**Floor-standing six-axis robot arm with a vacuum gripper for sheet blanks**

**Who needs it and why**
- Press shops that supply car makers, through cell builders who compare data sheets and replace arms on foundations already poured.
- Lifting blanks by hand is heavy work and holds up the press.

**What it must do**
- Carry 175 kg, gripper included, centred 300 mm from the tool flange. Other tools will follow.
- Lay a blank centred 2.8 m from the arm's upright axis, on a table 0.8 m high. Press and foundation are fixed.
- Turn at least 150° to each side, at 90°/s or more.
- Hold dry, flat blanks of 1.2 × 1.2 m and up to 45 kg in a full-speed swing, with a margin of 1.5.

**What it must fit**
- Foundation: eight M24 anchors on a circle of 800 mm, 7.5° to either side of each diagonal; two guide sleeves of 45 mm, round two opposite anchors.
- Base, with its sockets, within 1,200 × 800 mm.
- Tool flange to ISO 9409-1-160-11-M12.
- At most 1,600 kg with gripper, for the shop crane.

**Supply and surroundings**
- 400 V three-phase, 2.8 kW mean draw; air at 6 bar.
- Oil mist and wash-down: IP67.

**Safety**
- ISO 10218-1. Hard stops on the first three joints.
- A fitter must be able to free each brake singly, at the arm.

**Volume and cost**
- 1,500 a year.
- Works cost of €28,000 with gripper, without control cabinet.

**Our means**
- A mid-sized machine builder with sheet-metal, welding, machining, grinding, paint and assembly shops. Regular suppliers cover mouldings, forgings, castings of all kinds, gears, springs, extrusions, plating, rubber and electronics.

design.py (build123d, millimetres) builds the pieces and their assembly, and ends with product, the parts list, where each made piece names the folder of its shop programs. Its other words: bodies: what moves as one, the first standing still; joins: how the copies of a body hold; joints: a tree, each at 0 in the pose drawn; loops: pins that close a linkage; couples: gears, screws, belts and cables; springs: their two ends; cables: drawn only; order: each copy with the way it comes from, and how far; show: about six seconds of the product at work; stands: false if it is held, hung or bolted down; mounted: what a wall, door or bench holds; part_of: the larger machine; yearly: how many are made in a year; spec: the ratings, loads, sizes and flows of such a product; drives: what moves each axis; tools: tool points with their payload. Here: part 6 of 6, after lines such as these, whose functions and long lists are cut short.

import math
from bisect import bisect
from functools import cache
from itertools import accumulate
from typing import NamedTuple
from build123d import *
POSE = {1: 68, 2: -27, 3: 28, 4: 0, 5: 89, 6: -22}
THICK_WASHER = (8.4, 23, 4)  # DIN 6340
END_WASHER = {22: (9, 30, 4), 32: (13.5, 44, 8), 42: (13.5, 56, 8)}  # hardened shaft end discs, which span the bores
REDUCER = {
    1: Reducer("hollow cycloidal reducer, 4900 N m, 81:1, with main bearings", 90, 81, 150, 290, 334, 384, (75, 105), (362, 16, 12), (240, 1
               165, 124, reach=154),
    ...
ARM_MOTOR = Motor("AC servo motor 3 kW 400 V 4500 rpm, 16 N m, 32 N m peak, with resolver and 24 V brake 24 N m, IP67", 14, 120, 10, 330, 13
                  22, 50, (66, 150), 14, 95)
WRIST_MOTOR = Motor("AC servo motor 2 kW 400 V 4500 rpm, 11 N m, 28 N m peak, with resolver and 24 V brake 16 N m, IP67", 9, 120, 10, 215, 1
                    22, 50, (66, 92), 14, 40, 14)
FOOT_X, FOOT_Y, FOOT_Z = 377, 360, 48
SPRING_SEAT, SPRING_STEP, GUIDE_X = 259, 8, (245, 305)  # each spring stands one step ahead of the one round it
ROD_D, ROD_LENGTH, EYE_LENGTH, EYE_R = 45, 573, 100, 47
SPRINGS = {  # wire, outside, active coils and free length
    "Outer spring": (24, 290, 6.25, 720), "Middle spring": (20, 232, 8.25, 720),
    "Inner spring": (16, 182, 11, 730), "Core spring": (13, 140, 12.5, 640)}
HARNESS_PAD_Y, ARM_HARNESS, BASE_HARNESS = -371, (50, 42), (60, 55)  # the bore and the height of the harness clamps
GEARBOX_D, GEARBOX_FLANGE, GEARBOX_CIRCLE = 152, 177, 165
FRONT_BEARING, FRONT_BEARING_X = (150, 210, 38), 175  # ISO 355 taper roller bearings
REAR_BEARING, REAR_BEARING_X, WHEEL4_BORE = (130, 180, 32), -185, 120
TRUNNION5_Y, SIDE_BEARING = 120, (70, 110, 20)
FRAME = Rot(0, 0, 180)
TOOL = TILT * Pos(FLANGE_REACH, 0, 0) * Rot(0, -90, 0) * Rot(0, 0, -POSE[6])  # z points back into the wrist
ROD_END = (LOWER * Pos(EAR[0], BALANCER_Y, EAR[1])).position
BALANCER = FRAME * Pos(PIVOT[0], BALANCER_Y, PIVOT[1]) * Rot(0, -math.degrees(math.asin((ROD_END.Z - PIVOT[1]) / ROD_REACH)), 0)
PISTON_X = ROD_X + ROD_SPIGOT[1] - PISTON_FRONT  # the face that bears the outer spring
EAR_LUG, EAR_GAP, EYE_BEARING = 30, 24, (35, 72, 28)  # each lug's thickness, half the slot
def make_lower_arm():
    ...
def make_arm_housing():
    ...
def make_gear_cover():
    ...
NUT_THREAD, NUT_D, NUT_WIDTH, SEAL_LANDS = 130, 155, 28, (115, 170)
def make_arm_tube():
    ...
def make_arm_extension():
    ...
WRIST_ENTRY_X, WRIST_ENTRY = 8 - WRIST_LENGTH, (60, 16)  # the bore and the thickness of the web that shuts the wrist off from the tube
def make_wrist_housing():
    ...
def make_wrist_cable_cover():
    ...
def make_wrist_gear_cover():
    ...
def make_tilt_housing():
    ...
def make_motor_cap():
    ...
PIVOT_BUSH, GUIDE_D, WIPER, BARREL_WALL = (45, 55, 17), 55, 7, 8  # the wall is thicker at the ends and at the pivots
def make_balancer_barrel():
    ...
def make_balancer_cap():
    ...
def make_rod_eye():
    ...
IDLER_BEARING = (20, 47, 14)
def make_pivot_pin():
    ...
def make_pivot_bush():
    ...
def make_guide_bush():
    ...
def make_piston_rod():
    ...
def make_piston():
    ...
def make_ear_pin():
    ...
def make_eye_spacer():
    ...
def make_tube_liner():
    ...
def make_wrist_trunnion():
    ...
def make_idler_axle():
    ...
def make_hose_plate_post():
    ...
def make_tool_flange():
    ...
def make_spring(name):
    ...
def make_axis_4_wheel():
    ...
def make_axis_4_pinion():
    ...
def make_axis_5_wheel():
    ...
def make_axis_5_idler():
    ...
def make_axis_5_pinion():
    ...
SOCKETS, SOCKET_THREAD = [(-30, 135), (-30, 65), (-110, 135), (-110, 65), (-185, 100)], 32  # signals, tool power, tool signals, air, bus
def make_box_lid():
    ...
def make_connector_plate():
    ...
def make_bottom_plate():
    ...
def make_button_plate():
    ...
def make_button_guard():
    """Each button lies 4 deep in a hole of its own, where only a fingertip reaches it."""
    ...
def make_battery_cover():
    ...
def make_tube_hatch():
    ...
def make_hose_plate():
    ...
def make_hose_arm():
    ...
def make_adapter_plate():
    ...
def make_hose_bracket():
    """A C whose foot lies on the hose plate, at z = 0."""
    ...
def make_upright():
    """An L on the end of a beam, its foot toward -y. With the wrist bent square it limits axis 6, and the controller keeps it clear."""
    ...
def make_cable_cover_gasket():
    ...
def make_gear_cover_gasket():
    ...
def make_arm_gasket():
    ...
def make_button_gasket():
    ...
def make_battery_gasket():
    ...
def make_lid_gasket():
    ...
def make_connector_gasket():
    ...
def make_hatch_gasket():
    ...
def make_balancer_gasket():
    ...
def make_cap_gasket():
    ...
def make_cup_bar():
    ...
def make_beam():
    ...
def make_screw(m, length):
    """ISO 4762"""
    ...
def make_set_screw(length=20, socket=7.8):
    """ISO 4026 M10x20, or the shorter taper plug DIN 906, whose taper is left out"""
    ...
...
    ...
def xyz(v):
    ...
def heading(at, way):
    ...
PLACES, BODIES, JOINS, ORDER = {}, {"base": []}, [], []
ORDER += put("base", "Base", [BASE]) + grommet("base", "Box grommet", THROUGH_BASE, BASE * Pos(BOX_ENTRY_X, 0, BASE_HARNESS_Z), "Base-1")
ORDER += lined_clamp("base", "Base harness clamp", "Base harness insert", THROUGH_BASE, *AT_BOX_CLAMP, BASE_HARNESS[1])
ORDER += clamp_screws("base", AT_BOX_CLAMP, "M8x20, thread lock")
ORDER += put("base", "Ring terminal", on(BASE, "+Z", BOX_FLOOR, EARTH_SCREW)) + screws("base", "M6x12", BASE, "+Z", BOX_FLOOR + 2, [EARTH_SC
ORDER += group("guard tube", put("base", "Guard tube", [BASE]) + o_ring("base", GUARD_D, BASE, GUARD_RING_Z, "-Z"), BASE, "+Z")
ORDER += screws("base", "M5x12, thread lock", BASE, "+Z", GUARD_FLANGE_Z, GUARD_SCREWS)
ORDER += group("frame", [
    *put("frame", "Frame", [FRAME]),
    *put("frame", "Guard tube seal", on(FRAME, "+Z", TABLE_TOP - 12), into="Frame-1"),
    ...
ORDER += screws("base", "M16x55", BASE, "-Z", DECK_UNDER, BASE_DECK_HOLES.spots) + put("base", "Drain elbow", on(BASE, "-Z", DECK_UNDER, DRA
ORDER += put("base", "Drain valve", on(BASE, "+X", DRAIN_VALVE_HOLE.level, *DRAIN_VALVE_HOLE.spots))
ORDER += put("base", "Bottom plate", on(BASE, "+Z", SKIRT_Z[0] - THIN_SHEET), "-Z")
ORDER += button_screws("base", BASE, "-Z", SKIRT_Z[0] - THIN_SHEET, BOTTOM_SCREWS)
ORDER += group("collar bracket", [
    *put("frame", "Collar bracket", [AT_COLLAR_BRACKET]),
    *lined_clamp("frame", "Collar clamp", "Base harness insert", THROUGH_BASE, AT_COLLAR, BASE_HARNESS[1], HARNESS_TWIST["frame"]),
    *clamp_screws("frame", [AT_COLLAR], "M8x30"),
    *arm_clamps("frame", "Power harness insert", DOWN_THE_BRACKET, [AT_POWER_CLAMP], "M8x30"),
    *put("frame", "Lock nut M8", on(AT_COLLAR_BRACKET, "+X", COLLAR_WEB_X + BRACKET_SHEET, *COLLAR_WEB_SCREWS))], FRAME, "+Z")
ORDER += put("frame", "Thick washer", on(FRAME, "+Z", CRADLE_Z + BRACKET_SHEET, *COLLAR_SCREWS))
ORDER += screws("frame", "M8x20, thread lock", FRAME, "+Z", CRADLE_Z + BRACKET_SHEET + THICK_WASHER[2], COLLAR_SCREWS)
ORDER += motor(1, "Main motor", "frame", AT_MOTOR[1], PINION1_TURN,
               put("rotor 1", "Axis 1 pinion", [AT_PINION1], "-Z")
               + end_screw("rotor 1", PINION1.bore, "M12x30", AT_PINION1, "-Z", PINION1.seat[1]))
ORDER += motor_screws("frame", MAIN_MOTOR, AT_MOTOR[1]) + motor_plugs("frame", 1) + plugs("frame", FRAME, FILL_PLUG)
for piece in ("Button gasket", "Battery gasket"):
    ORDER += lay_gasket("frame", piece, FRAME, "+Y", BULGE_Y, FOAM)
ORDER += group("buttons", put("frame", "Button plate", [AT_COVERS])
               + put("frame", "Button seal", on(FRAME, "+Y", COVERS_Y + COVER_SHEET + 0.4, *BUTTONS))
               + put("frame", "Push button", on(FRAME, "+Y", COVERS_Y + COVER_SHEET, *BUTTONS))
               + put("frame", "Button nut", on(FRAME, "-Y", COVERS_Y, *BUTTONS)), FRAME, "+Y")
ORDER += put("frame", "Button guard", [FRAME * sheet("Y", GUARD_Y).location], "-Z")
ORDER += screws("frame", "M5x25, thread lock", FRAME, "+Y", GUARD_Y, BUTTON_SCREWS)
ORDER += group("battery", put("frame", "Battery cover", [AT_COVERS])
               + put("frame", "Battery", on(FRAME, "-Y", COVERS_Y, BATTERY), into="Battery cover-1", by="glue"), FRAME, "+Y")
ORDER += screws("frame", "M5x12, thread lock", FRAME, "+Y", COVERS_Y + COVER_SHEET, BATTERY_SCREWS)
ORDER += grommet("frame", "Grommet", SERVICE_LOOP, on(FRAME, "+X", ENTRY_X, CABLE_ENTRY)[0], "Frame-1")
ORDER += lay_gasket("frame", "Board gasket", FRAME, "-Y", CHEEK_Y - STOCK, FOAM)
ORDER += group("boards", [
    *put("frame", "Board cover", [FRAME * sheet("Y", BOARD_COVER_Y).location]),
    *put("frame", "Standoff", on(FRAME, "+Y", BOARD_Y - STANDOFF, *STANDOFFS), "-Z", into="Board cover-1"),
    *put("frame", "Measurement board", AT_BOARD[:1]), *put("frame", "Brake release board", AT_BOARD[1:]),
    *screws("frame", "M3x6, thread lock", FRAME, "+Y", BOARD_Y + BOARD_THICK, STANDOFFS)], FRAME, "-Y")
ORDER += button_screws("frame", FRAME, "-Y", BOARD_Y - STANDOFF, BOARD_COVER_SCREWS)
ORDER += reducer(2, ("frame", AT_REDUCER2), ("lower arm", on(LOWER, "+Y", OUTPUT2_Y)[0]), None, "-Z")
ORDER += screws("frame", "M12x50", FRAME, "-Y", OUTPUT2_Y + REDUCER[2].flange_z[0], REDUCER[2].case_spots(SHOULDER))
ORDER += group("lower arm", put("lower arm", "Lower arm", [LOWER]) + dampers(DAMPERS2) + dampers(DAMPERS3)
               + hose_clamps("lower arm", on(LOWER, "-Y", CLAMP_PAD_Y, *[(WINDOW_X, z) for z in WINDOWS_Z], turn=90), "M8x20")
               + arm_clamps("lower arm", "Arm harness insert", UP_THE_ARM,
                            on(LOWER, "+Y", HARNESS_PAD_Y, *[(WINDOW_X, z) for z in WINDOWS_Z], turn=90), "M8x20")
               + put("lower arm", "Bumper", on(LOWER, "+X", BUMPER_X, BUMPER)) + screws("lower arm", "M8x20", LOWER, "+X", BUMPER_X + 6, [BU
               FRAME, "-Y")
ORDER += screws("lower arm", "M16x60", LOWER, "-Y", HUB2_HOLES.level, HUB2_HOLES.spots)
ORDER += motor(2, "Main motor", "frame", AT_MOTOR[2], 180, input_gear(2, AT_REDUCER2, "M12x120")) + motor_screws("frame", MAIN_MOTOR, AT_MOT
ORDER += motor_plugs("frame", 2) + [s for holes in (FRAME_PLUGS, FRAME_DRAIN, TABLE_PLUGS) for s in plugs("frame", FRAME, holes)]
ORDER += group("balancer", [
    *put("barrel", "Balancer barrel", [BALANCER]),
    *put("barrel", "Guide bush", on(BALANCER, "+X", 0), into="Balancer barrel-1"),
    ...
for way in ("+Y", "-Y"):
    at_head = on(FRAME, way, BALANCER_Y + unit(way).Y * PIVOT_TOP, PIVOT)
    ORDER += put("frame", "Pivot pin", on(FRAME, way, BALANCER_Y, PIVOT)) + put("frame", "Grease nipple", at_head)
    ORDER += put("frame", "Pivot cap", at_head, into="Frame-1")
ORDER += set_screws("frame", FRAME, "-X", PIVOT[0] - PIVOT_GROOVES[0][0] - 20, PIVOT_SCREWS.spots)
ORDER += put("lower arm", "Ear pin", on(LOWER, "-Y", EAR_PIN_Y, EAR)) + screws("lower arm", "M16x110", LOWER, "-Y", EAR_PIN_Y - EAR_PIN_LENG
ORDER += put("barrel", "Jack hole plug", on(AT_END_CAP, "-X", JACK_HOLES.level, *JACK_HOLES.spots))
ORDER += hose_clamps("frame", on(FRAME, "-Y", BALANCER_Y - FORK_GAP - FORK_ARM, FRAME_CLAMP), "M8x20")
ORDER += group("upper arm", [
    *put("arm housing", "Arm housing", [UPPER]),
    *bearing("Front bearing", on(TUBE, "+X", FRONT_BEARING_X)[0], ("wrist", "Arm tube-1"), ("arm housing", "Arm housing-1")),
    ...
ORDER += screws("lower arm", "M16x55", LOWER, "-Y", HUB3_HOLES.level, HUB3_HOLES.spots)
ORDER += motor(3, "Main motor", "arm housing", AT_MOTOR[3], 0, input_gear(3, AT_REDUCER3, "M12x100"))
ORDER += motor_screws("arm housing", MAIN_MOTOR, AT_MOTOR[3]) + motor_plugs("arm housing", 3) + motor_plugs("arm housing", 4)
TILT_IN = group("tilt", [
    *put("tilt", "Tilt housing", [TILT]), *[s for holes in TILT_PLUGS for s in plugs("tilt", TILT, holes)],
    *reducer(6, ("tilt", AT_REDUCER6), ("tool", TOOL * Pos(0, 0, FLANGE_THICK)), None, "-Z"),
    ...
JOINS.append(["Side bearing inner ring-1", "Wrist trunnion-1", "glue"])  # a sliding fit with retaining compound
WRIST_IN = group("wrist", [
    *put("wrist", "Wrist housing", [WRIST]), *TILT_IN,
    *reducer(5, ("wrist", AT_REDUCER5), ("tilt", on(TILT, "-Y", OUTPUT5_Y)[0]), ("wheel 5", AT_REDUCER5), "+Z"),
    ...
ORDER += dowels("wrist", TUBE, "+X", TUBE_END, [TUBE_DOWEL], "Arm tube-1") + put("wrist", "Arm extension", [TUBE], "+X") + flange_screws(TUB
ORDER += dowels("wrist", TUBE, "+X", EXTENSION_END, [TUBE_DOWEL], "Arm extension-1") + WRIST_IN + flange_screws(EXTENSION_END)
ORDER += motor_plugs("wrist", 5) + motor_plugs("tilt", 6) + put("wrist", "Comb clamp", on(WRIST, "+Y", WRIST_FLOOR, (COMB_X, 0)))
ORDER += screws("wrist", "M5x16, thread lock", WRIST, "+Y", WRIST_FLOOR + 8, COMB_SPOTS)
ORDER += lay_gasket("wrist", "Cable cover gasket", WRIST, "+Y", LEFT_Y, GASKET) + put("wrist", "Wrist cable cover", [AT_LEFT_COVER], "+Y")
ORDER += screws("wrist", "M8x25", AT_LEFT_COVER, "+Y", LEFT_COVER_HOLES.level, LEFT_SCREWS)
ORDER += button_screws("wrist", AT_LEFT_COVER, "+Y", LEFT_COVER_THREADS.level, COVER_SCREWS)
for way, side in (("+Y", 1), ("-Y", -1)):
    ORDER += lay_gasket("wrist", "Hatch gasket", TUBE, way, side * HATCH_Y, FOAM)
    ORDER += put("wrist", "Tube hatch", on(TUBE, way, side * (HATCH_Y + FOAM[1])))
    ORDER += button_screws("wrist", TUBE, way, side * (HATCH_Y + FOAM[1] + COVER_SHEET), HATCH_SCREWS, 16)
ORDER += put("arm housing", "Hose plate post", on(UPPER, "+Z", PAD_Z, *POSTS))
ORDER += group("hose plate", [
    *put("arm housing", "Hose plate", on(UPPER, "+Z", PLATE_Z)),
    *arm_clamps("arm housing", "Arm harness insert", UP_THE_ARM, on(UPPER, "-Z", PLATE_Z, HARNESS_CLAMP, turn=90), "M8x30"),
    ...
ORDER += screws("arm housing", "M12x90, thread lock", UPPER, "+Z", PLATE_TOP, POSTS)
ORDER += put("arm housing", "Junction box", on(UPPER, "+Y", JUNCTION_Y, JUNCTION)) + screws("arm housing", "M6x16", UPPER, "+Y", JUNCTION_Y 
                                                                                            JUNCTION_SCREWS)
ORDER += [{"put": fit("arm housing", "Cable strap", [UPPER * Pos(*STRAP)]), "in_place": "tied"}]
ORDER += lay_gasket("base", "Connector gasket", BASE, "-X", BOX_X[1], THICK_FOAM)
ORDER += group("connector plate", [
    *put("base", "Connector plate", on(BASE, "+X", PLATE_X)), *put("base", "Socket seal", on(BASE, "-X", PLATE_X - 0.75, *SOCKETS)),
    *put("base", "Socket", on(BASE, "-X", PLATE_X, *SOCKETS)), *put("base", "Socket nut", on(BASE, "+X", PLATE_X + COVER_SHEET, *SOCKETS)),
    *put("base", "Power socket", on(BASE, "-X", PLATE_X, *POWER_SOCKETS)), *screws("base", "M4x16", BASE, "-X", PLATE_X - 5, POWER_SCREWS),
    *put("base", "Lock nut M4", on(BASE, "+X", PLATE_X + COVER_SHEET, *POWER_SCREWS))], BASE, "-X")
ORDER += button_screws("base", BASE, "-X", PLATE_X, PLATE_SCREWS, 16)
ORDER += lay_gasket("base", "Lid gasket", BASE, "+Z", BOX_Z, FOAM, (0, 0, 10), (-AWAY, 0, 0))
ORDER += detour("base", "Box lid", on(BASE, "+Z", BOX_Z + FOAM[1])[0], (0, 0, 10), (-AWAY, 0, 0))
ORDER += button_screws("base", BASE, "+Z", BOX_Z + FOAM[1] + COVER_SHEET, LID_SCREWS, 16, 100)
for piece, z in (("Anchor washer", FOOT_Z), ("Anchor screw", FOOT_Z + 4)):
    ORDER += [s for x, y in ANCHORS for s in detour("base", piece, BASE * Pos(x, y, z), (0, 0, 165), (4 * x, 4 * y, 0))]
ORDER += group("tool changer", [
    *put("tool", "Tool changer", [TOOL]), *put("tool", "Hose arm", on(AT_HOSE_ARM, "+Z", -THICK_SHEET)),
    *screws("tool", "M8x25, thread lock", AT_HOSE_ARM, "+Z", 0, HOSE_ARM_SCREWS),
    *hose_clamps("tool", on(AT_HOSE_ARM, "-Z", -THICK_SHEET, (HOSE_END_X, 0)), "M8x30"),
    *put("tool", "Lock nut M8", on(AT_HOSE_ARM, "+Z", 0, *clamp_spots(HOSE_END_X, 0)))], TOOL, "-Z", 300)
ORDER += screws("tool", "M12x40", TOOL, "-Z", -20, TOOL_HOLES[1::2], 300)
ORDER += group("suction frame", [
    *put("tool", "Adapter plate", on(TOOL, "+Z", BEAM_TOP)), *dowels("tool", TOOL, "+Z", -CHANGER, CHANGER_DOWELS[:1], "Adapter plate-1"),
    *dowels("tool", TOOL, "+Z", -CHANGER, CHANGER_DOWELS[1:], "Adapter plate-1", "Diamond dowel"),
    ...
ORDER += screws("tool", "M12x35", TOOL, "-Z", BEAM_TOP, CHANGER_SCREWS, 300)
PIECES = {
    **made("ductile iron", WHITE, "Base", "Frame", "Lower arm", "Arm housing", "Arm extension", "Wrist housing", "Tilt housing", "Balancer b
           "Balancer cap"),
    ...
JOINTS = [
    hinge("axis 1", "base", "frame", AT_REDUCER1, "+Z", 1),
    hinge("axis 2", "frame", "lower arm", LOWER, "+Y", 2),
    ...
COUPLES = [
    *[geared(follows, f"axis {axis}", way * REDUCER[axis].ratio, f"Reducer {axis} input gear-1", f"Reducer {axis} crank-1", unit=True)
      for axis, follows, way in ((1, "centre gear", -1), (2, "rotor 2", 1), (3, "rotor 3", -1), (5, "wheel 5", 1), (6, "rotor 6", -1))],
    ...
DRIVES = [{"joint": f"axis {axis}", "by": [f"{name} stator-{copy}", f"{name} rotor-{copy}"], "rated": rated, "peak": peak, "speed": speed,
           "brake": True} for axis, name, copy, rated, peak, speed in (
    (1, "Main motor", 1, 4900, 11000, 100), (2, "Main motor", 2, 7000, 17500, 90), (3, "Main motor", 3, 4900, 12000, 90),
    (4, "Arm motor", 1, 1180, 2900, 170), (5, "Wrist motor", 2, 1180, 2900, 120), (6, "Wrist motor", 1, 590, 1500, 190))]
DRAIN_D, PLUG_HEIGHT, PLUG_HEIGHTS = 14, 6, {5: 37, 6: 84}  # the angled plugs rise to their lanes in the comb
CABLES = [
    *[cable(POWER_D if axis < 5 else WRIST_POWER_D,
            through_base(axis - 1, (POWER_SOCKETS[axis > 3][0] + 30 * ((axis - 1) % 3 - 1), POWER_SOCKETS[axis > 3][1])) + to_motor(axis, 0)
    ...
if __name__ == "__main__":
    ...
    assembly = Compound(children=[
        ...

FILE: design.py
        *[at * make_button_gasket() for at in PLACES["Button gasket"]],  # Button gasket
        *[at * make_battery_gasket() for at in PLACES["Battery gasket"]],  # Battery gasket
        *[at * make_button_plate() for at in PLACES["Button plate"]],  # Button plate
        *[at * make_o_ring(12, 1) for at in PLACES["Button seal"]],  # Button seal
        *[at * make_push_button() for at in PLACES["Push button"]],  # Push button
        *[at * make_hex_part(12, 0, 14, 3, 12) for at in PLACES["Button nut"]],  # Button nut
        *[at * make_button_guard() for at in PLACES["Button guard"]],  # Button guard
        *[at * make_battery_cover() for at in PLACES["Battery cover"]],  # Battery cover
        *[at * make_battery() for at in PLACES["Battery"]],  # Battery
        *[at * make_reducer_case(REDUCER[2]) for at in PLACES["Reducer 2 case"]],  # Reducer 2 case
        *[at * make_main_bearing(REDUCER[2]) for at in PLACES["Reducer 2 main bearing"]],  # Reducer 2 main bearing
        *[at * make_reducer_seal(REDUCER[2]) for at in PLACES["Reducer 2 seal"]],  # Reducer 2 seal
        *[at * make_reducer_carrier(REDUCER[2]) for at in PLACES["Reducer 2 carrier"]],  # Reducer 2 carrier
        *[at * make_cycloid_disc(REDUCER[2]) for at in PLACES["Reducer 2 disc"]],  # Reducer 2 disc
        *[at * make_crank(REDUCER[2]) for at in PLACES["Reducer 2 crank"]],  # Reducer 2 crank
        *[at * make_o_ring(ring_bore(REDUCER[2].case)) for at in PLACES["O-ring 305"]],  # O-ring 305
        *[at * make_o_ring(REDUCER[2].face_ring) for at in PLACES["O-ring 185"]],  # O-ring 185
        *[at * make_lower_arm() for at in PLACES["Lower arm"]],  # Lower arm
        *[at * make_damper() for at in PLACES["Damper"]],  # Damper
        *[at * make_bumper() for at in PLACES["Bumper"]],  # Bumper
        *[at * make_hose_clamp() for at in PLACES["Hose clamp"]],  # Hose clamp
        *[at * make_harness_clamp(*ARM_HARNESS) for at in PLACES["Arm harness clamp"]],  # Arm harness clamp
        *[at * make_clamp_insert(ARM_HARNESS[0], ARM_LANES) for at in PLACES["Arm harness insert"]],  # Arm harness insert
        *[at * make_clamp_insert(ARM_HARNESS[0], WRIST_LANES) for at in PLACES["Wrist harness insert"]],  # Wrist harness insert
        *[at * make_clamp_insert(ARM_HARNESS[0], TOOL_LANES) for at in PLACES["Tool line insert"]],  # Tool line insert
        *[at * make_input_gear(REDUCER[2]) for at in PLACES["Reducer 2 input gear"]],  # Reducer 2 input gear
        *[at * make_balancer_barrel() for at in PLACES["Balancer barrel"]],  # Balancer barrel
        *[at * make_guide_bush() for at in PLACES["Guide bush"]],  # Guide bush
        *[at * make_ring(ROD_D - 0.5, GUIDE_D + 0.2, WIPER) for at in PLACES["Wiper"]],  # Wiper
        *[at * make_set_screw(8, 4) for at in PLACES["Taper plug"]],  # Taper plug
        *[at * make_grease_nipple() for at in PLACES["Grease nipple"]],  # Grease nipple
        *[at * make_pivot_bush() for at in PLACES["Pivot bush"]],  # Pivot bush
        *[at * make_spring("Outer spring") for at in PLACES["Outer spring"]],  # Outer spring
        *[at * make_spring("Middle spring") for at in PLACES["Middle spring"]],  # Middle spring
        *[at * make_spring("Inner spring") for at in PLACES["Inner spring"]],  # Inner spring
        *[at * make_spring("Core spring") for at in PLACES["Core spring"]],  # Core spring
        *[at * make_piston_rod() for at in PLACES["Piston rod"]],  # Piston rod

        *[at * make_piston() for at in PLACES["Piston"]],  # Piston
        *[at * make_rod_eye() for at in PLACES["Rod eye"]],  # Rod eye
        *[at * make_inner_ring(*EYE_BEARING) for at in PLACES["Eye bearing inner ring"]],  # Eye bearing inner ring
        *[at * make_outer_ring(*EYE_BEARING) for at in PLACES["Eye bearing outer ring"]],  # Eye bearing outer ring
        *[at * make_circlip() for at in PLACES["Circlip"]],  # Circlip
        *[at * make_eye_spacer() for at in PLACES["Eye spacer"]],  # Eye spacer
        *[at * make_balancer_cap() for at in PLACES["Balancer cap"]],  # Balancer cap
        *[at * make_balancer_gasket() for at in PLACES["Balancer gasket"]],  # Balancer gasket
        *[at * make_membrane_vent() for at in PLACES["Membrane vent"]],  # Membrane vent
        *[at * make_oil_plug() for at in PLACES["Drain plug"]],  # Drain plug
        *[at * make_pivot_pin() for at in PLACES["Pivot pin"]],  # Pivot pin
        *[at * make_pivot_cap() for at in PLACES["Pivot cap"]],  # Pivot cap
        *[at * make_oil_plug() for at in PLACES["Jack hole plug"]],  # Jack hole plug
        *[at * make_ear_pin() for at in PLACES["Ear pin"]],  # Ear pin
        *[at * make_arm_housing() for at in PLACES["Arm housing"]],  # Arm housing
        *[at * make_inner_ring(*FRONT_BEARING) for at in PLACES["Front bearing inner ring"]],  # Front bearing inner ring
        *[at * make_outer_ring(*FRONT_BEARING) for at in PLACES["Front bearing outer ring"]],  # Front bearing outer ring
        *[at * make_lip_seal(SEAL_LANDS[1], FRONT_BEARING[1], 15) for at in PLACES["Front seal"]],  # Front seal
        *[at * make_arm_tube() for at in PLACES["Arm tube"]],  # Arm tube
        *[at * make_inner_ring(*REAR_BEARING) for at in PLACES["Rear bearing inner ring"]],  # Rear bearing inner ring
        *[at * make_outer_ring(*REAR_BEARING) for at in PLACES["Rear bearing outer ring"]],  # Rear bearing outer ring
        *[at * make_wheel_key() for at in PLACES["Wheel key"]],  # Wheel key
        *[at * make_gearbox_case() for at in PLACES["Gearbox case"]],  # Gearbox case
        *[at * make_gearbox_output() for at in PLACES["Gearbox output"]],  # Gearbox output
        *[at * make_o_ring(ring_bore(GEARBOX_D)) for at in PLACES["O-ring 147"]],  # O-ring 147
        *[at * make_axis_4_pinion() for at in PLACES["Axis 4 pinion"]],  # Axis 4 pinion
        *[at * make_ring(*END_WASHER[42]) for at in PLACES["End washer 42"]],  # End washer 42
        *[at * make_axis_4_wheel() for at in PLACES["Axis 4 wheel"]],  # Axis 4 wheel
        *[at * make_lock_nut() for at in PLACES["Lock nut"]],  # Lock nut
        *[at * make_dowel() for at in PLACES["Dowel"]],  # Dowel
        *[at * make_diamond_dowel() for at in PLACES["Diamond dowel"]],  # Diamond dowel
        *[at * make_arm_gasket() for at in PLACES["Arm gasket"]],  # Arm gasket
        *[at * make_gear_cover() for at in PLACES["Gear cover"]],  # Gear cover
        *[at * make_lip_seal(SEAL_LANDS[0], 140, 12) for at in PLACES["Rear seal"]],  # Rear seal
        *[at * make_tube_liner() for at in PLACES["Tube liner"]],  # Tube liner
        *[at * make_sun_gear() for at in PLACES["Gearbox sun gear"]],  # Gearbox sun gear
        *[at * make_motor_housing(ARM_MOTOR) for at in PLACES["Arm motor housing"]],  # Arm motor housing
        *[at * make_motor_stator(ARM_MOTOR) for at in PLACES["Arm motor stator"]],  # Arm motor stator
        *[at * make_motor_bearing(ARM_MOTOR) for at in PLACES["Arm motor bearing"]],  # Arm motor bearing
        *[at * make_motor_brake(ARM_MOTOR) for at in PLACES["Arm motor brake"]],  # Arm motor brake
        *[at * make_resolver() for at in PLACES["Arm motor resolver"]],  # Arm motor resolver
        *[at * make_motor_cover(ARM_MOTOR) for at in PLACES["Arm motor cover"]],  # Arm motor cover
        *[at * make_motor_rotor(ARM_MOTOR) for at in PLACES["Arm motor rotor"]],  # Arm motor rotor
        *[at * make_o_ring(ring_bore(WRIST_MOTOR.spigot)) for at in PLACES["O-ring 90"]],  # O-ring 90
        *[at * make_reducer_case(REDUCER[3]) for at in PLACES["Reducer 3 case"]],  # Reducer 3 case
        *[at * make_main_bearing(REDUCER[3]) for at in PLACES["Reducer 3 main bearing"]],  # Reducer 3 main bearing
        *[at * make_reducer_seal(REDUCER[3]) for at in PLACES["Reducer 3 seal"]],  # Reducer 3 seal
        *[at * make_reducer_carrier(REDUCER[3]) for at in PLACES["Reducer 3 carrier"]],  # Reducer 3 carrier
        *[at * make_cycloid_disc(REDUCER[3]) for at in PLACES["Reducer 3 disc"]],  # Reducer 3 disc
        *[at * make_crank(REDUCER[3]) for at in PLACES["Reducer 3 crank"]],  # Reducer 3 crank
        *[at * make_o_ring(ring_bore(REDUCER[3].case)) for at in PLACES["O-ring 273"]],  # O-ring 273
        *[at * make_o_ring(REDUCER[3].face_ring) for at in PLACES["O-ring 160"]],  # O-ring 160
        *[at * make_input_gear(REDUCER[3]) for at in PLACES["Reducer 3 input gear"]],  # Reducer 3 input gear
        *[at * make_tilt_housing() for at in PLACES["Tilt housing"]],  # Tilt housing
        *[at * make_reducer_case(REDUCER[6]) for at in PLACES["Reducer 6 case"]],  # Reducer 6 case
        *[at * make_main_bearing(REDUCER[6]) for at in PLACES["Reducer 6 main bearing"]],  # Reducer 6 main bearing
        *[at * make_reducer_seal(REDUCER[6]) for at in PLACES["Reducer 6 seal"]],  # Reducer 6 seal
        *[at * make_reducer_carrier(REDUCER[6]) for at in PLACES["Reducer 6 carrier"]],  # Reducer 6 carrier
        *[at * make_cycloid_disc(REDUCER[6]) for at in PLACES["Reducer 6 disc"]],  # Reducer 6 disc
        *[at * make_crank(REDUCER[6]) for at in PLACES["Reducer 6 crank"]],  # Reducer 6 crank
        *[at * make_o_ring(ring_bore(REDUCER[6].case)) for at in PLACES["O-ring 155"]],  # O-ring 155
        *[at * make_o_ring(REDUCER[6].face_ring) for at in PLACES["O-ring 45"]],  # O-ring 45
        *[at * make_input_gear(REDUCER[6]) for at in PLACES["Reducer 6 input gear"]],  # Reducer 6 input gear
        *[at * make_motor_housing(WRIST_MOTOR) for at in PLACES["Wrist motor housing"]],  # Wrist motor housing
        *[at * make_motor_stator(WRIST_MOTOR) for at in PLACES["Wrist motor stator"]],  # Wrist motor stator
        *[at * make_motor_bearing(WRIST_MOTOR) for at in PLACES["Wrist motor bearing"]],  # Wrist motor bearing
        *[at * make_motor_brake(WRIST_MOTOR) for at in PLACES["Wrist motor brake"]],  # Wrist motor brake
        *[at * make_resolver() for at in PLACES["Wrist motor resolver"]],  # Wrist motor resolver
        *[at * make_motor_cover(WRIST_MOTOR) for at in PLACES["Wrist motor cover"]],  # Wrist motor cover
        *[at * make_motor_rotor(WRIST_MOTOR) for at in PLACES["Wrist motor rotor"]],  # Wrist motor rotor
        *[at * make_wrist_sockets() for at in PLACES["Wrist motor sockets"]],  # Wrist motor sockets
        *[at * make_cap_gasket() for at in PLACES["Cap gasket"]],  # Cap gasket
        *[at * make_motor_cap() for at in PLACES["Motor cap"]],  # Motor cap
        *[at * make_inner_ring(*SIDE_BEARING) for at in PLACES["Side bearing inner ring"]],  # Side bearing inner ring
        *[at * make_outer_ring(*SIDE_BEARING) for at in PLACES["Side bearing outer ring"]],  # Side bearing outer ring
        *[at * make_wrist_housing() for at in PLACES["Wrist housing"]],  # Wrist housing
        *[at * make_grommet(*WRIST_ENTRY, WRIST_LANES) for at in PLACES["Wrist grommet"]],  # Wrist grommet
        *[at * make_reducer_case(REDUCER[5]) for at in PLACES["Reducer 5 case"]],  # Reducer 5 case
        *[at * make_main_bearing(REDUCER[5]) for at in PLACES["Reducer 5 main bearing"]],  # Reducer 5 main bearing
        *[at * make_reducer_seal(REDUCER[5]) for at in PLACES["Reducer 5 seal"]],  # Reducer 5 seal
        *[at * make_reducer_carrier(REDUCER[5]) for at in PLACES["Reducer 5 carrier"]],  # Reducer 5 carrier
        *[at * make_cycloid_disc(REDUCER[5]) for at in PLACES["Reducer 5 disc"]],  # Reducer 5 disc
        *[at * make_crank(REDUCER[5]) for at in PLACES["Reducer 5 crank"]],  # Reducer 5 crank
        *[at * make_input_gear(REDUCER[5]) for at in PLACES["Reducer 5 input gear"]],  # Reducer 5 input gear
        *[at * make_o_ring(ring_bore(REDUCER[5].case)) for at in PLACES["O-ring 181"]],  # O-ring 181
        *[at * make_o_ring(REDUCER[5].face_ring) for at in PLACES["O-ring 140"]],  # O-ring 140
        *[at * make_wrist_trunnion() for at in PLACES["Wrist trunnion"]],  # Wrist trunnion
        *[at * make_axis_5_pinion() for at in PLACES["Axis 5 pinion"]],  # Axis 5 pinion
        *[at * make_ring(*END_WASHER[22]) for at in PLACES["End washer 22"]],  # End washer 22
        *[at * make_axis_5_wheel() for at in PLACES["Axis 5 wheel"]],  # Axis 5 wheel
        *[at * make_idler_axle() for at in PLACES["Idler axle"]],  # Idler axle
        *[at * make_axis_5_idler() for at in PLACES["Axis 5 idler"]],  # Axis 5 idler
        *[at * make_inner_ring(*IDLER_BEARING) for at in PLACES["Idler bearing inner ring"]],  # Idler bearing inner ring
        *[at * make_outer_ring(*IDLER_BEARING) for at in PLACES["Idler bearing outer ring"]],  # Idler bearing outer ring
        *[at * make_ring(*THICK_WASHER) for at in PLACES["Thick washer"]],  # Thick washer
        *[at * make_gear_cover_gasket() for at in PLACES["Gear cover gasket"]],  # Gear cover gasket
        *[at * make_wrist_gear_cover() for at in PLACES["Wrist gear cover"]],  # Wrist gear cover
        *[at * make_cable_cover_gasket() for at in PLACES["Cable cover gasket"]],  # Cable cover gasket
        *[at * make_wrist_cable_cover() for at in PLACES["Wrist cable cover"]],  # Wrist cable cover
        *[at * make_tool_flange() for at in PLACES["Tool flange"]],  # Tool flange
        *[at * make_arm_extension() for at in PLACES["Arm extension"]],  # Arm extension
        *[at * make_angled_plug(PLUG_HEIGHTS[5]) for at in PLACES["Short angled plug"]],  # Short angled plug
        *[at * make_angled_plug(PLUG_HEIGHTS[6]) for at in PLACES["Long angled plug"]],  # Long angled plug
        *[at * make_comb_clamp() for at in PLACES["Comb clamp"]],  # Comb clamp
        *[at * make_hatch_gasket() for at in PLACES["Hatch gasket"]],  # Hatch gasket
        *[at * make_tube_hatch() for at in PLACES["Tube hatch"]],  # Tube hatch
        *[at * make_hose_plate_post() for at in PLACES["Hose plate post"]],  # Hose plate post
        *[at * make_hose_plate() for at in PLACES["Hose plate"]],  # Hose plate
        *[at * make_hose_bracket() for at in PLACES["Hose bracket"]],  # Hose bracket
        *[at * make_hose_return() for at in PLACES["Hose return"]],  # Hose return
        *[at * make_nylon_nut(8, 13, 6.8, 9.2) for at in PLACES["Lock nut M8"]],  # Lock nut M8
        *[at * make_junction_box() for at in PLACES["Junction box"]],  # Junction box
        *[at * make_connector_gasket() for at in PLACES["Connector gasket"]],  # Connector gasket
        *[at * make_o_ring(SOCKET_THREAD, 2) for at in PLACES["Socket seal"]],  # Socket seal
        *[at * make_connector_plate() for at in PLACES["Connector plate"]],  # Connector plate
        *[at * make_socket() for at in PLACES["Socket"]],  # Socket
        *[at * make_hex_part(SOCKET_THREAD, 0, 41, 6, SOCKET_THREAD) for at in PLACES["Socket nut"]],  # Socket nut
        *[at * make_power_socket() for at in PLACES["Power socket"]],  # Power socket
        *[at * make_nylon_nut(4, 7, 3.2, 5) for at in PLACES["Lock nut M4"]],  # Lock nut M4
        *[at * make_lid_gasket() for at in PLACES["Lid gasket"]],  # Lid gasket
        *[at * make_box_lid() for at in PLACES["Box lid"]],  # Box lid
        *[at * make_bottom_plate() for at in PLACES["Bottom plate"]],  # Bottom plate
        *[at * make_ring(25, 44, 4) for at in PLACES["Anchor washer"]],  # Anchor washer
        *[at * make_screw(24, FOOT_Z + 4) for at in PLACES["Anchor screw"]],  # Anchor screw
        *[at * make_tool_changer() for at in PLACES["Tool changer"]],  # Tool changer
        *[at * make_cable_strap() for at in PLACES["Cable strap"]],  # Cable strap
        *[at * make_hose_arm() for at in PLACES["Hose arm"]],  # Hose arm
        *[at * make_adapter_plate() for at in PLACES["Adapter plate"]],  # Adapter plate
        *[at * make_beam() for at in PLACES["Beam"]],  # Beam
        *[at * make_slot_nut() for at in PLACES["Slot nut"]],  # Slot nut
        *[at * make_cup_bar() for at in PLACES["Cup bar"]],  # Cup bar
        *[at * make_cup_holder() for at in PLACES["Cup holder"]],  # Cup holder
        *[at * make_plunger() for at in PLACES["Plunger"]],  # Plunger
        *[at * make_suction_cup() for at in PLACES["Suction cup"]],  # Suction cup
        *[at * make_manifold() for at in PLACES["Manifold"]],  # Manifold
        *[at * make_upright() for at in PLACES["Upright"]],  # Upright
        *[at * make_regulator() for at in PLACES["Regulator"]],  # Regulator
        *[at * make_screw(3, 6) for at in PLACES["Screw M3x6, thread lock"]],  # Screw M3x6, thread lock
        *[at * make_screw(4, 16) for at in PLACES["Screw M4x16"]],  # Screw M4x16
        *[at * make_screw(5, 12) for at in PLACES["Screw M5x12, thread lock"]],  # Screw M5x12, thread lock
        *[at * make_screw(5, 16) for at in PLACES["Screw M5x16, thread lock"]],  # Screw M5x16, thread lock
        *[at * make_screw(5, 25) for at in PLACES["Screw M5x25, thread lock"]],  # Screw M5x25, thread lock
        *[at * make_screw(6, 12) for at in PLACES["Screw M6x12"]],  # Screw M6x12
        *[at * make_screw(6, 16) for at in PLACES["Screw M6x16"]],  # Screw M6x16
        *[at * make_screw(6, 20) for at in PLACES["Screw M6x20"]],  # Screw M6x20
        *[at * make_screw(6, 20) for at in PLACES["Screw M6x20 12.9, thread lock"]],  # Screw M6x20 12.9, thread lock
        *[at * make_screw(6, 40) for at in PLACES["Screw M6x40, thread lock"]],  # Screw M6x40, thread lock
        *[at * make_screw(8, 16) for at in PLACES["Screw M8x16"]],  # Screw M8x16
        *[at * make_screw(8, 20) for at in PLACES["Screw M8x20"]],  # Screw M8x20
        *[at * make_screw(8, 20) for at in PLACES["Screw M8x20, thread lock"]],  # Screw M8x20, thread lock
        *[at * make_screw(8, 25) for at in PLACES["Screw M8x25"]],  # Screw M8x25
        *[at * make_screw(8, 25) for at in PLACES["Screw M8x25, thread lock"]],  # Screw M8x25, thread lock
        *[at * make_screw(8, 30) for at in PLACES["Screw M8x30"]],  # Screw M8x30
        *[at * make_screw(8, 30) for at in PLACES["Screw M8x30, thread lock"]],  # Screw M8x30, thread lock
        *[at * make_screw(8, 35) for at in PLACES["Screw M8x35, thread lock"]],  # Screw M8x35, thread lock
        *[at * make_screw(8, 45) for at in PLACES["Screw M8x45"]],  # Screw M8x45
        *[at * make_screw(8, 55) for at in PLACES["Screw M8x55, thread lock"]],  # Screw M8x55, thread lock
        *[at * make_screw(10, 20) for at in PLACES["Screw M10x20 12.9, thread lock"]],  # Screw M10x20 12.9, thread lock
        *[at * make_screw(10, 30) for at in PLACES["Screw M10x30"]],  # Screw M10x30
        *[at * make_screw(12, 30) for at in PLACES["Screw M12x30, thread lock"]],  # Screw M12x30, thread lock
        *[at * make_screw(12, 35) for at in PLACES["Screw M12x35"]],  # Screw M12x35
        *[at * make_screw(12, 40) for at in PLACES["Screw M12x40"]],  # Screw M12x40
        *[at * make_screw(12, 45) for at in PLACES["Screw M12x45"]],  # Screw M12x45
        *[at * make_screw(12, 45) for at in PLACES["Screw M12x45, thread lock"]],  # Screw M12x45, thread lock
        *[at * make_screw(12, 50) for at in PLACES["Screw M12x50"]],  # Screw M12x50
        *[at * make_screw(12, 80) for at in PLACES["Screw M12x80 12.9, thread lock"]],  # Screw M12x80 12.9, thread lock
        *[at * make_screw(12, 90) for at in PLACES["Screw M12x90, thread lock"]],  # Screw M12x90, thread lock
        *[at * make_screw(12, 100) for at in PLACES["Screw M12x100, thread lock"]],  # Screw M12x100, thread lock
        *[at * make_screw(12, 120) for at in PLACES["Screw M12x120, thread lock"]],  # Screw M12x120, thread lock
        *[at * make_screw(16, 55) for at in PLACES["Screw M16x55"]],  # Screw M16x55
        *[at * make_screw(16, 60) for at in PLACES["Screw M16x60"]],  # Screw M16x60
        *[at * make_screw(16, 110) for at in PLACES["Screw M16x110"]],  # Screw M16x110
        *[at * make_screw(20, 60) for at in PLACES["Screw M20x60, thread lock"]],  # Screw M20x60, thread lock
    ])

product = {
    "name": "Six-axis industrial robot arm, 175 kg, with a suction frame",
    "yearly": 1500,
    "pieces": PIECES,
    "bodies": BODIES,
    "joins": JOINS,
    "joints": JOINTS,
    "loops": [{"between": ["piston", "lower arm"], "at": xyz(ROD_END), "axis": heading(FRAME, "+Y")}],
    "couples": COUPLES,
    "springs": [{"copy": name + "-1", "from": ["piston", xyz((BALANCER * Pos(PISTON_X + k * SPRING_STEP, 0, 0)).position)],
                 "to": ["barrel", xyz((BALANCER * Pos(SPRING_SEAT + k * SPRING_STEP, 0, 0)).position)]} for k, name in enumerate(SPRINGS)],
    "drives": DRIVES,
    "tools": [{"on": "Tool flange-1", "at": xyz(TOOL.position), "payload_kg": 175}],
    "cables": CABLES,
    "order": ORDER,
    "show": [{"move": {"axis 2": 50, "axis 3": -22, "axis 5": -28, "axis 6": 22}, "seconds": 1.2},
             {"move": {"axis 2": 12, "axis 3": -14, "axis 5": 2}, "seconds": 0.9},
             {"move": {"axis 1": -172, "axis 4": 25, "axis 5": -25, "axis 6": 112}, "seconds": 2},
             {"move": {"axis 2": 62, "axis 3": -12, "axis 4": 0, "axis 5": -50}, "seconds": 1.1},
             {"move": {f"axis {axis}": 0 for axis in POSE}, "seconds": 2}],
    "stands": False,
    "mounted": ["Base-1"],
    "part_of": "handling cell, whose foundation takes the anchor screws",
    # Motors, gear rooms, wrist, balancer, the boards' recess, the connector box and the plugs are sealed; the cable ways between them drain.
    "spec": {"grams": 1_330_000, "volts": 400, "watts": 2800, "ip": 67},  # 1,275 kg, and 55 kg of tool and hose carrier
}
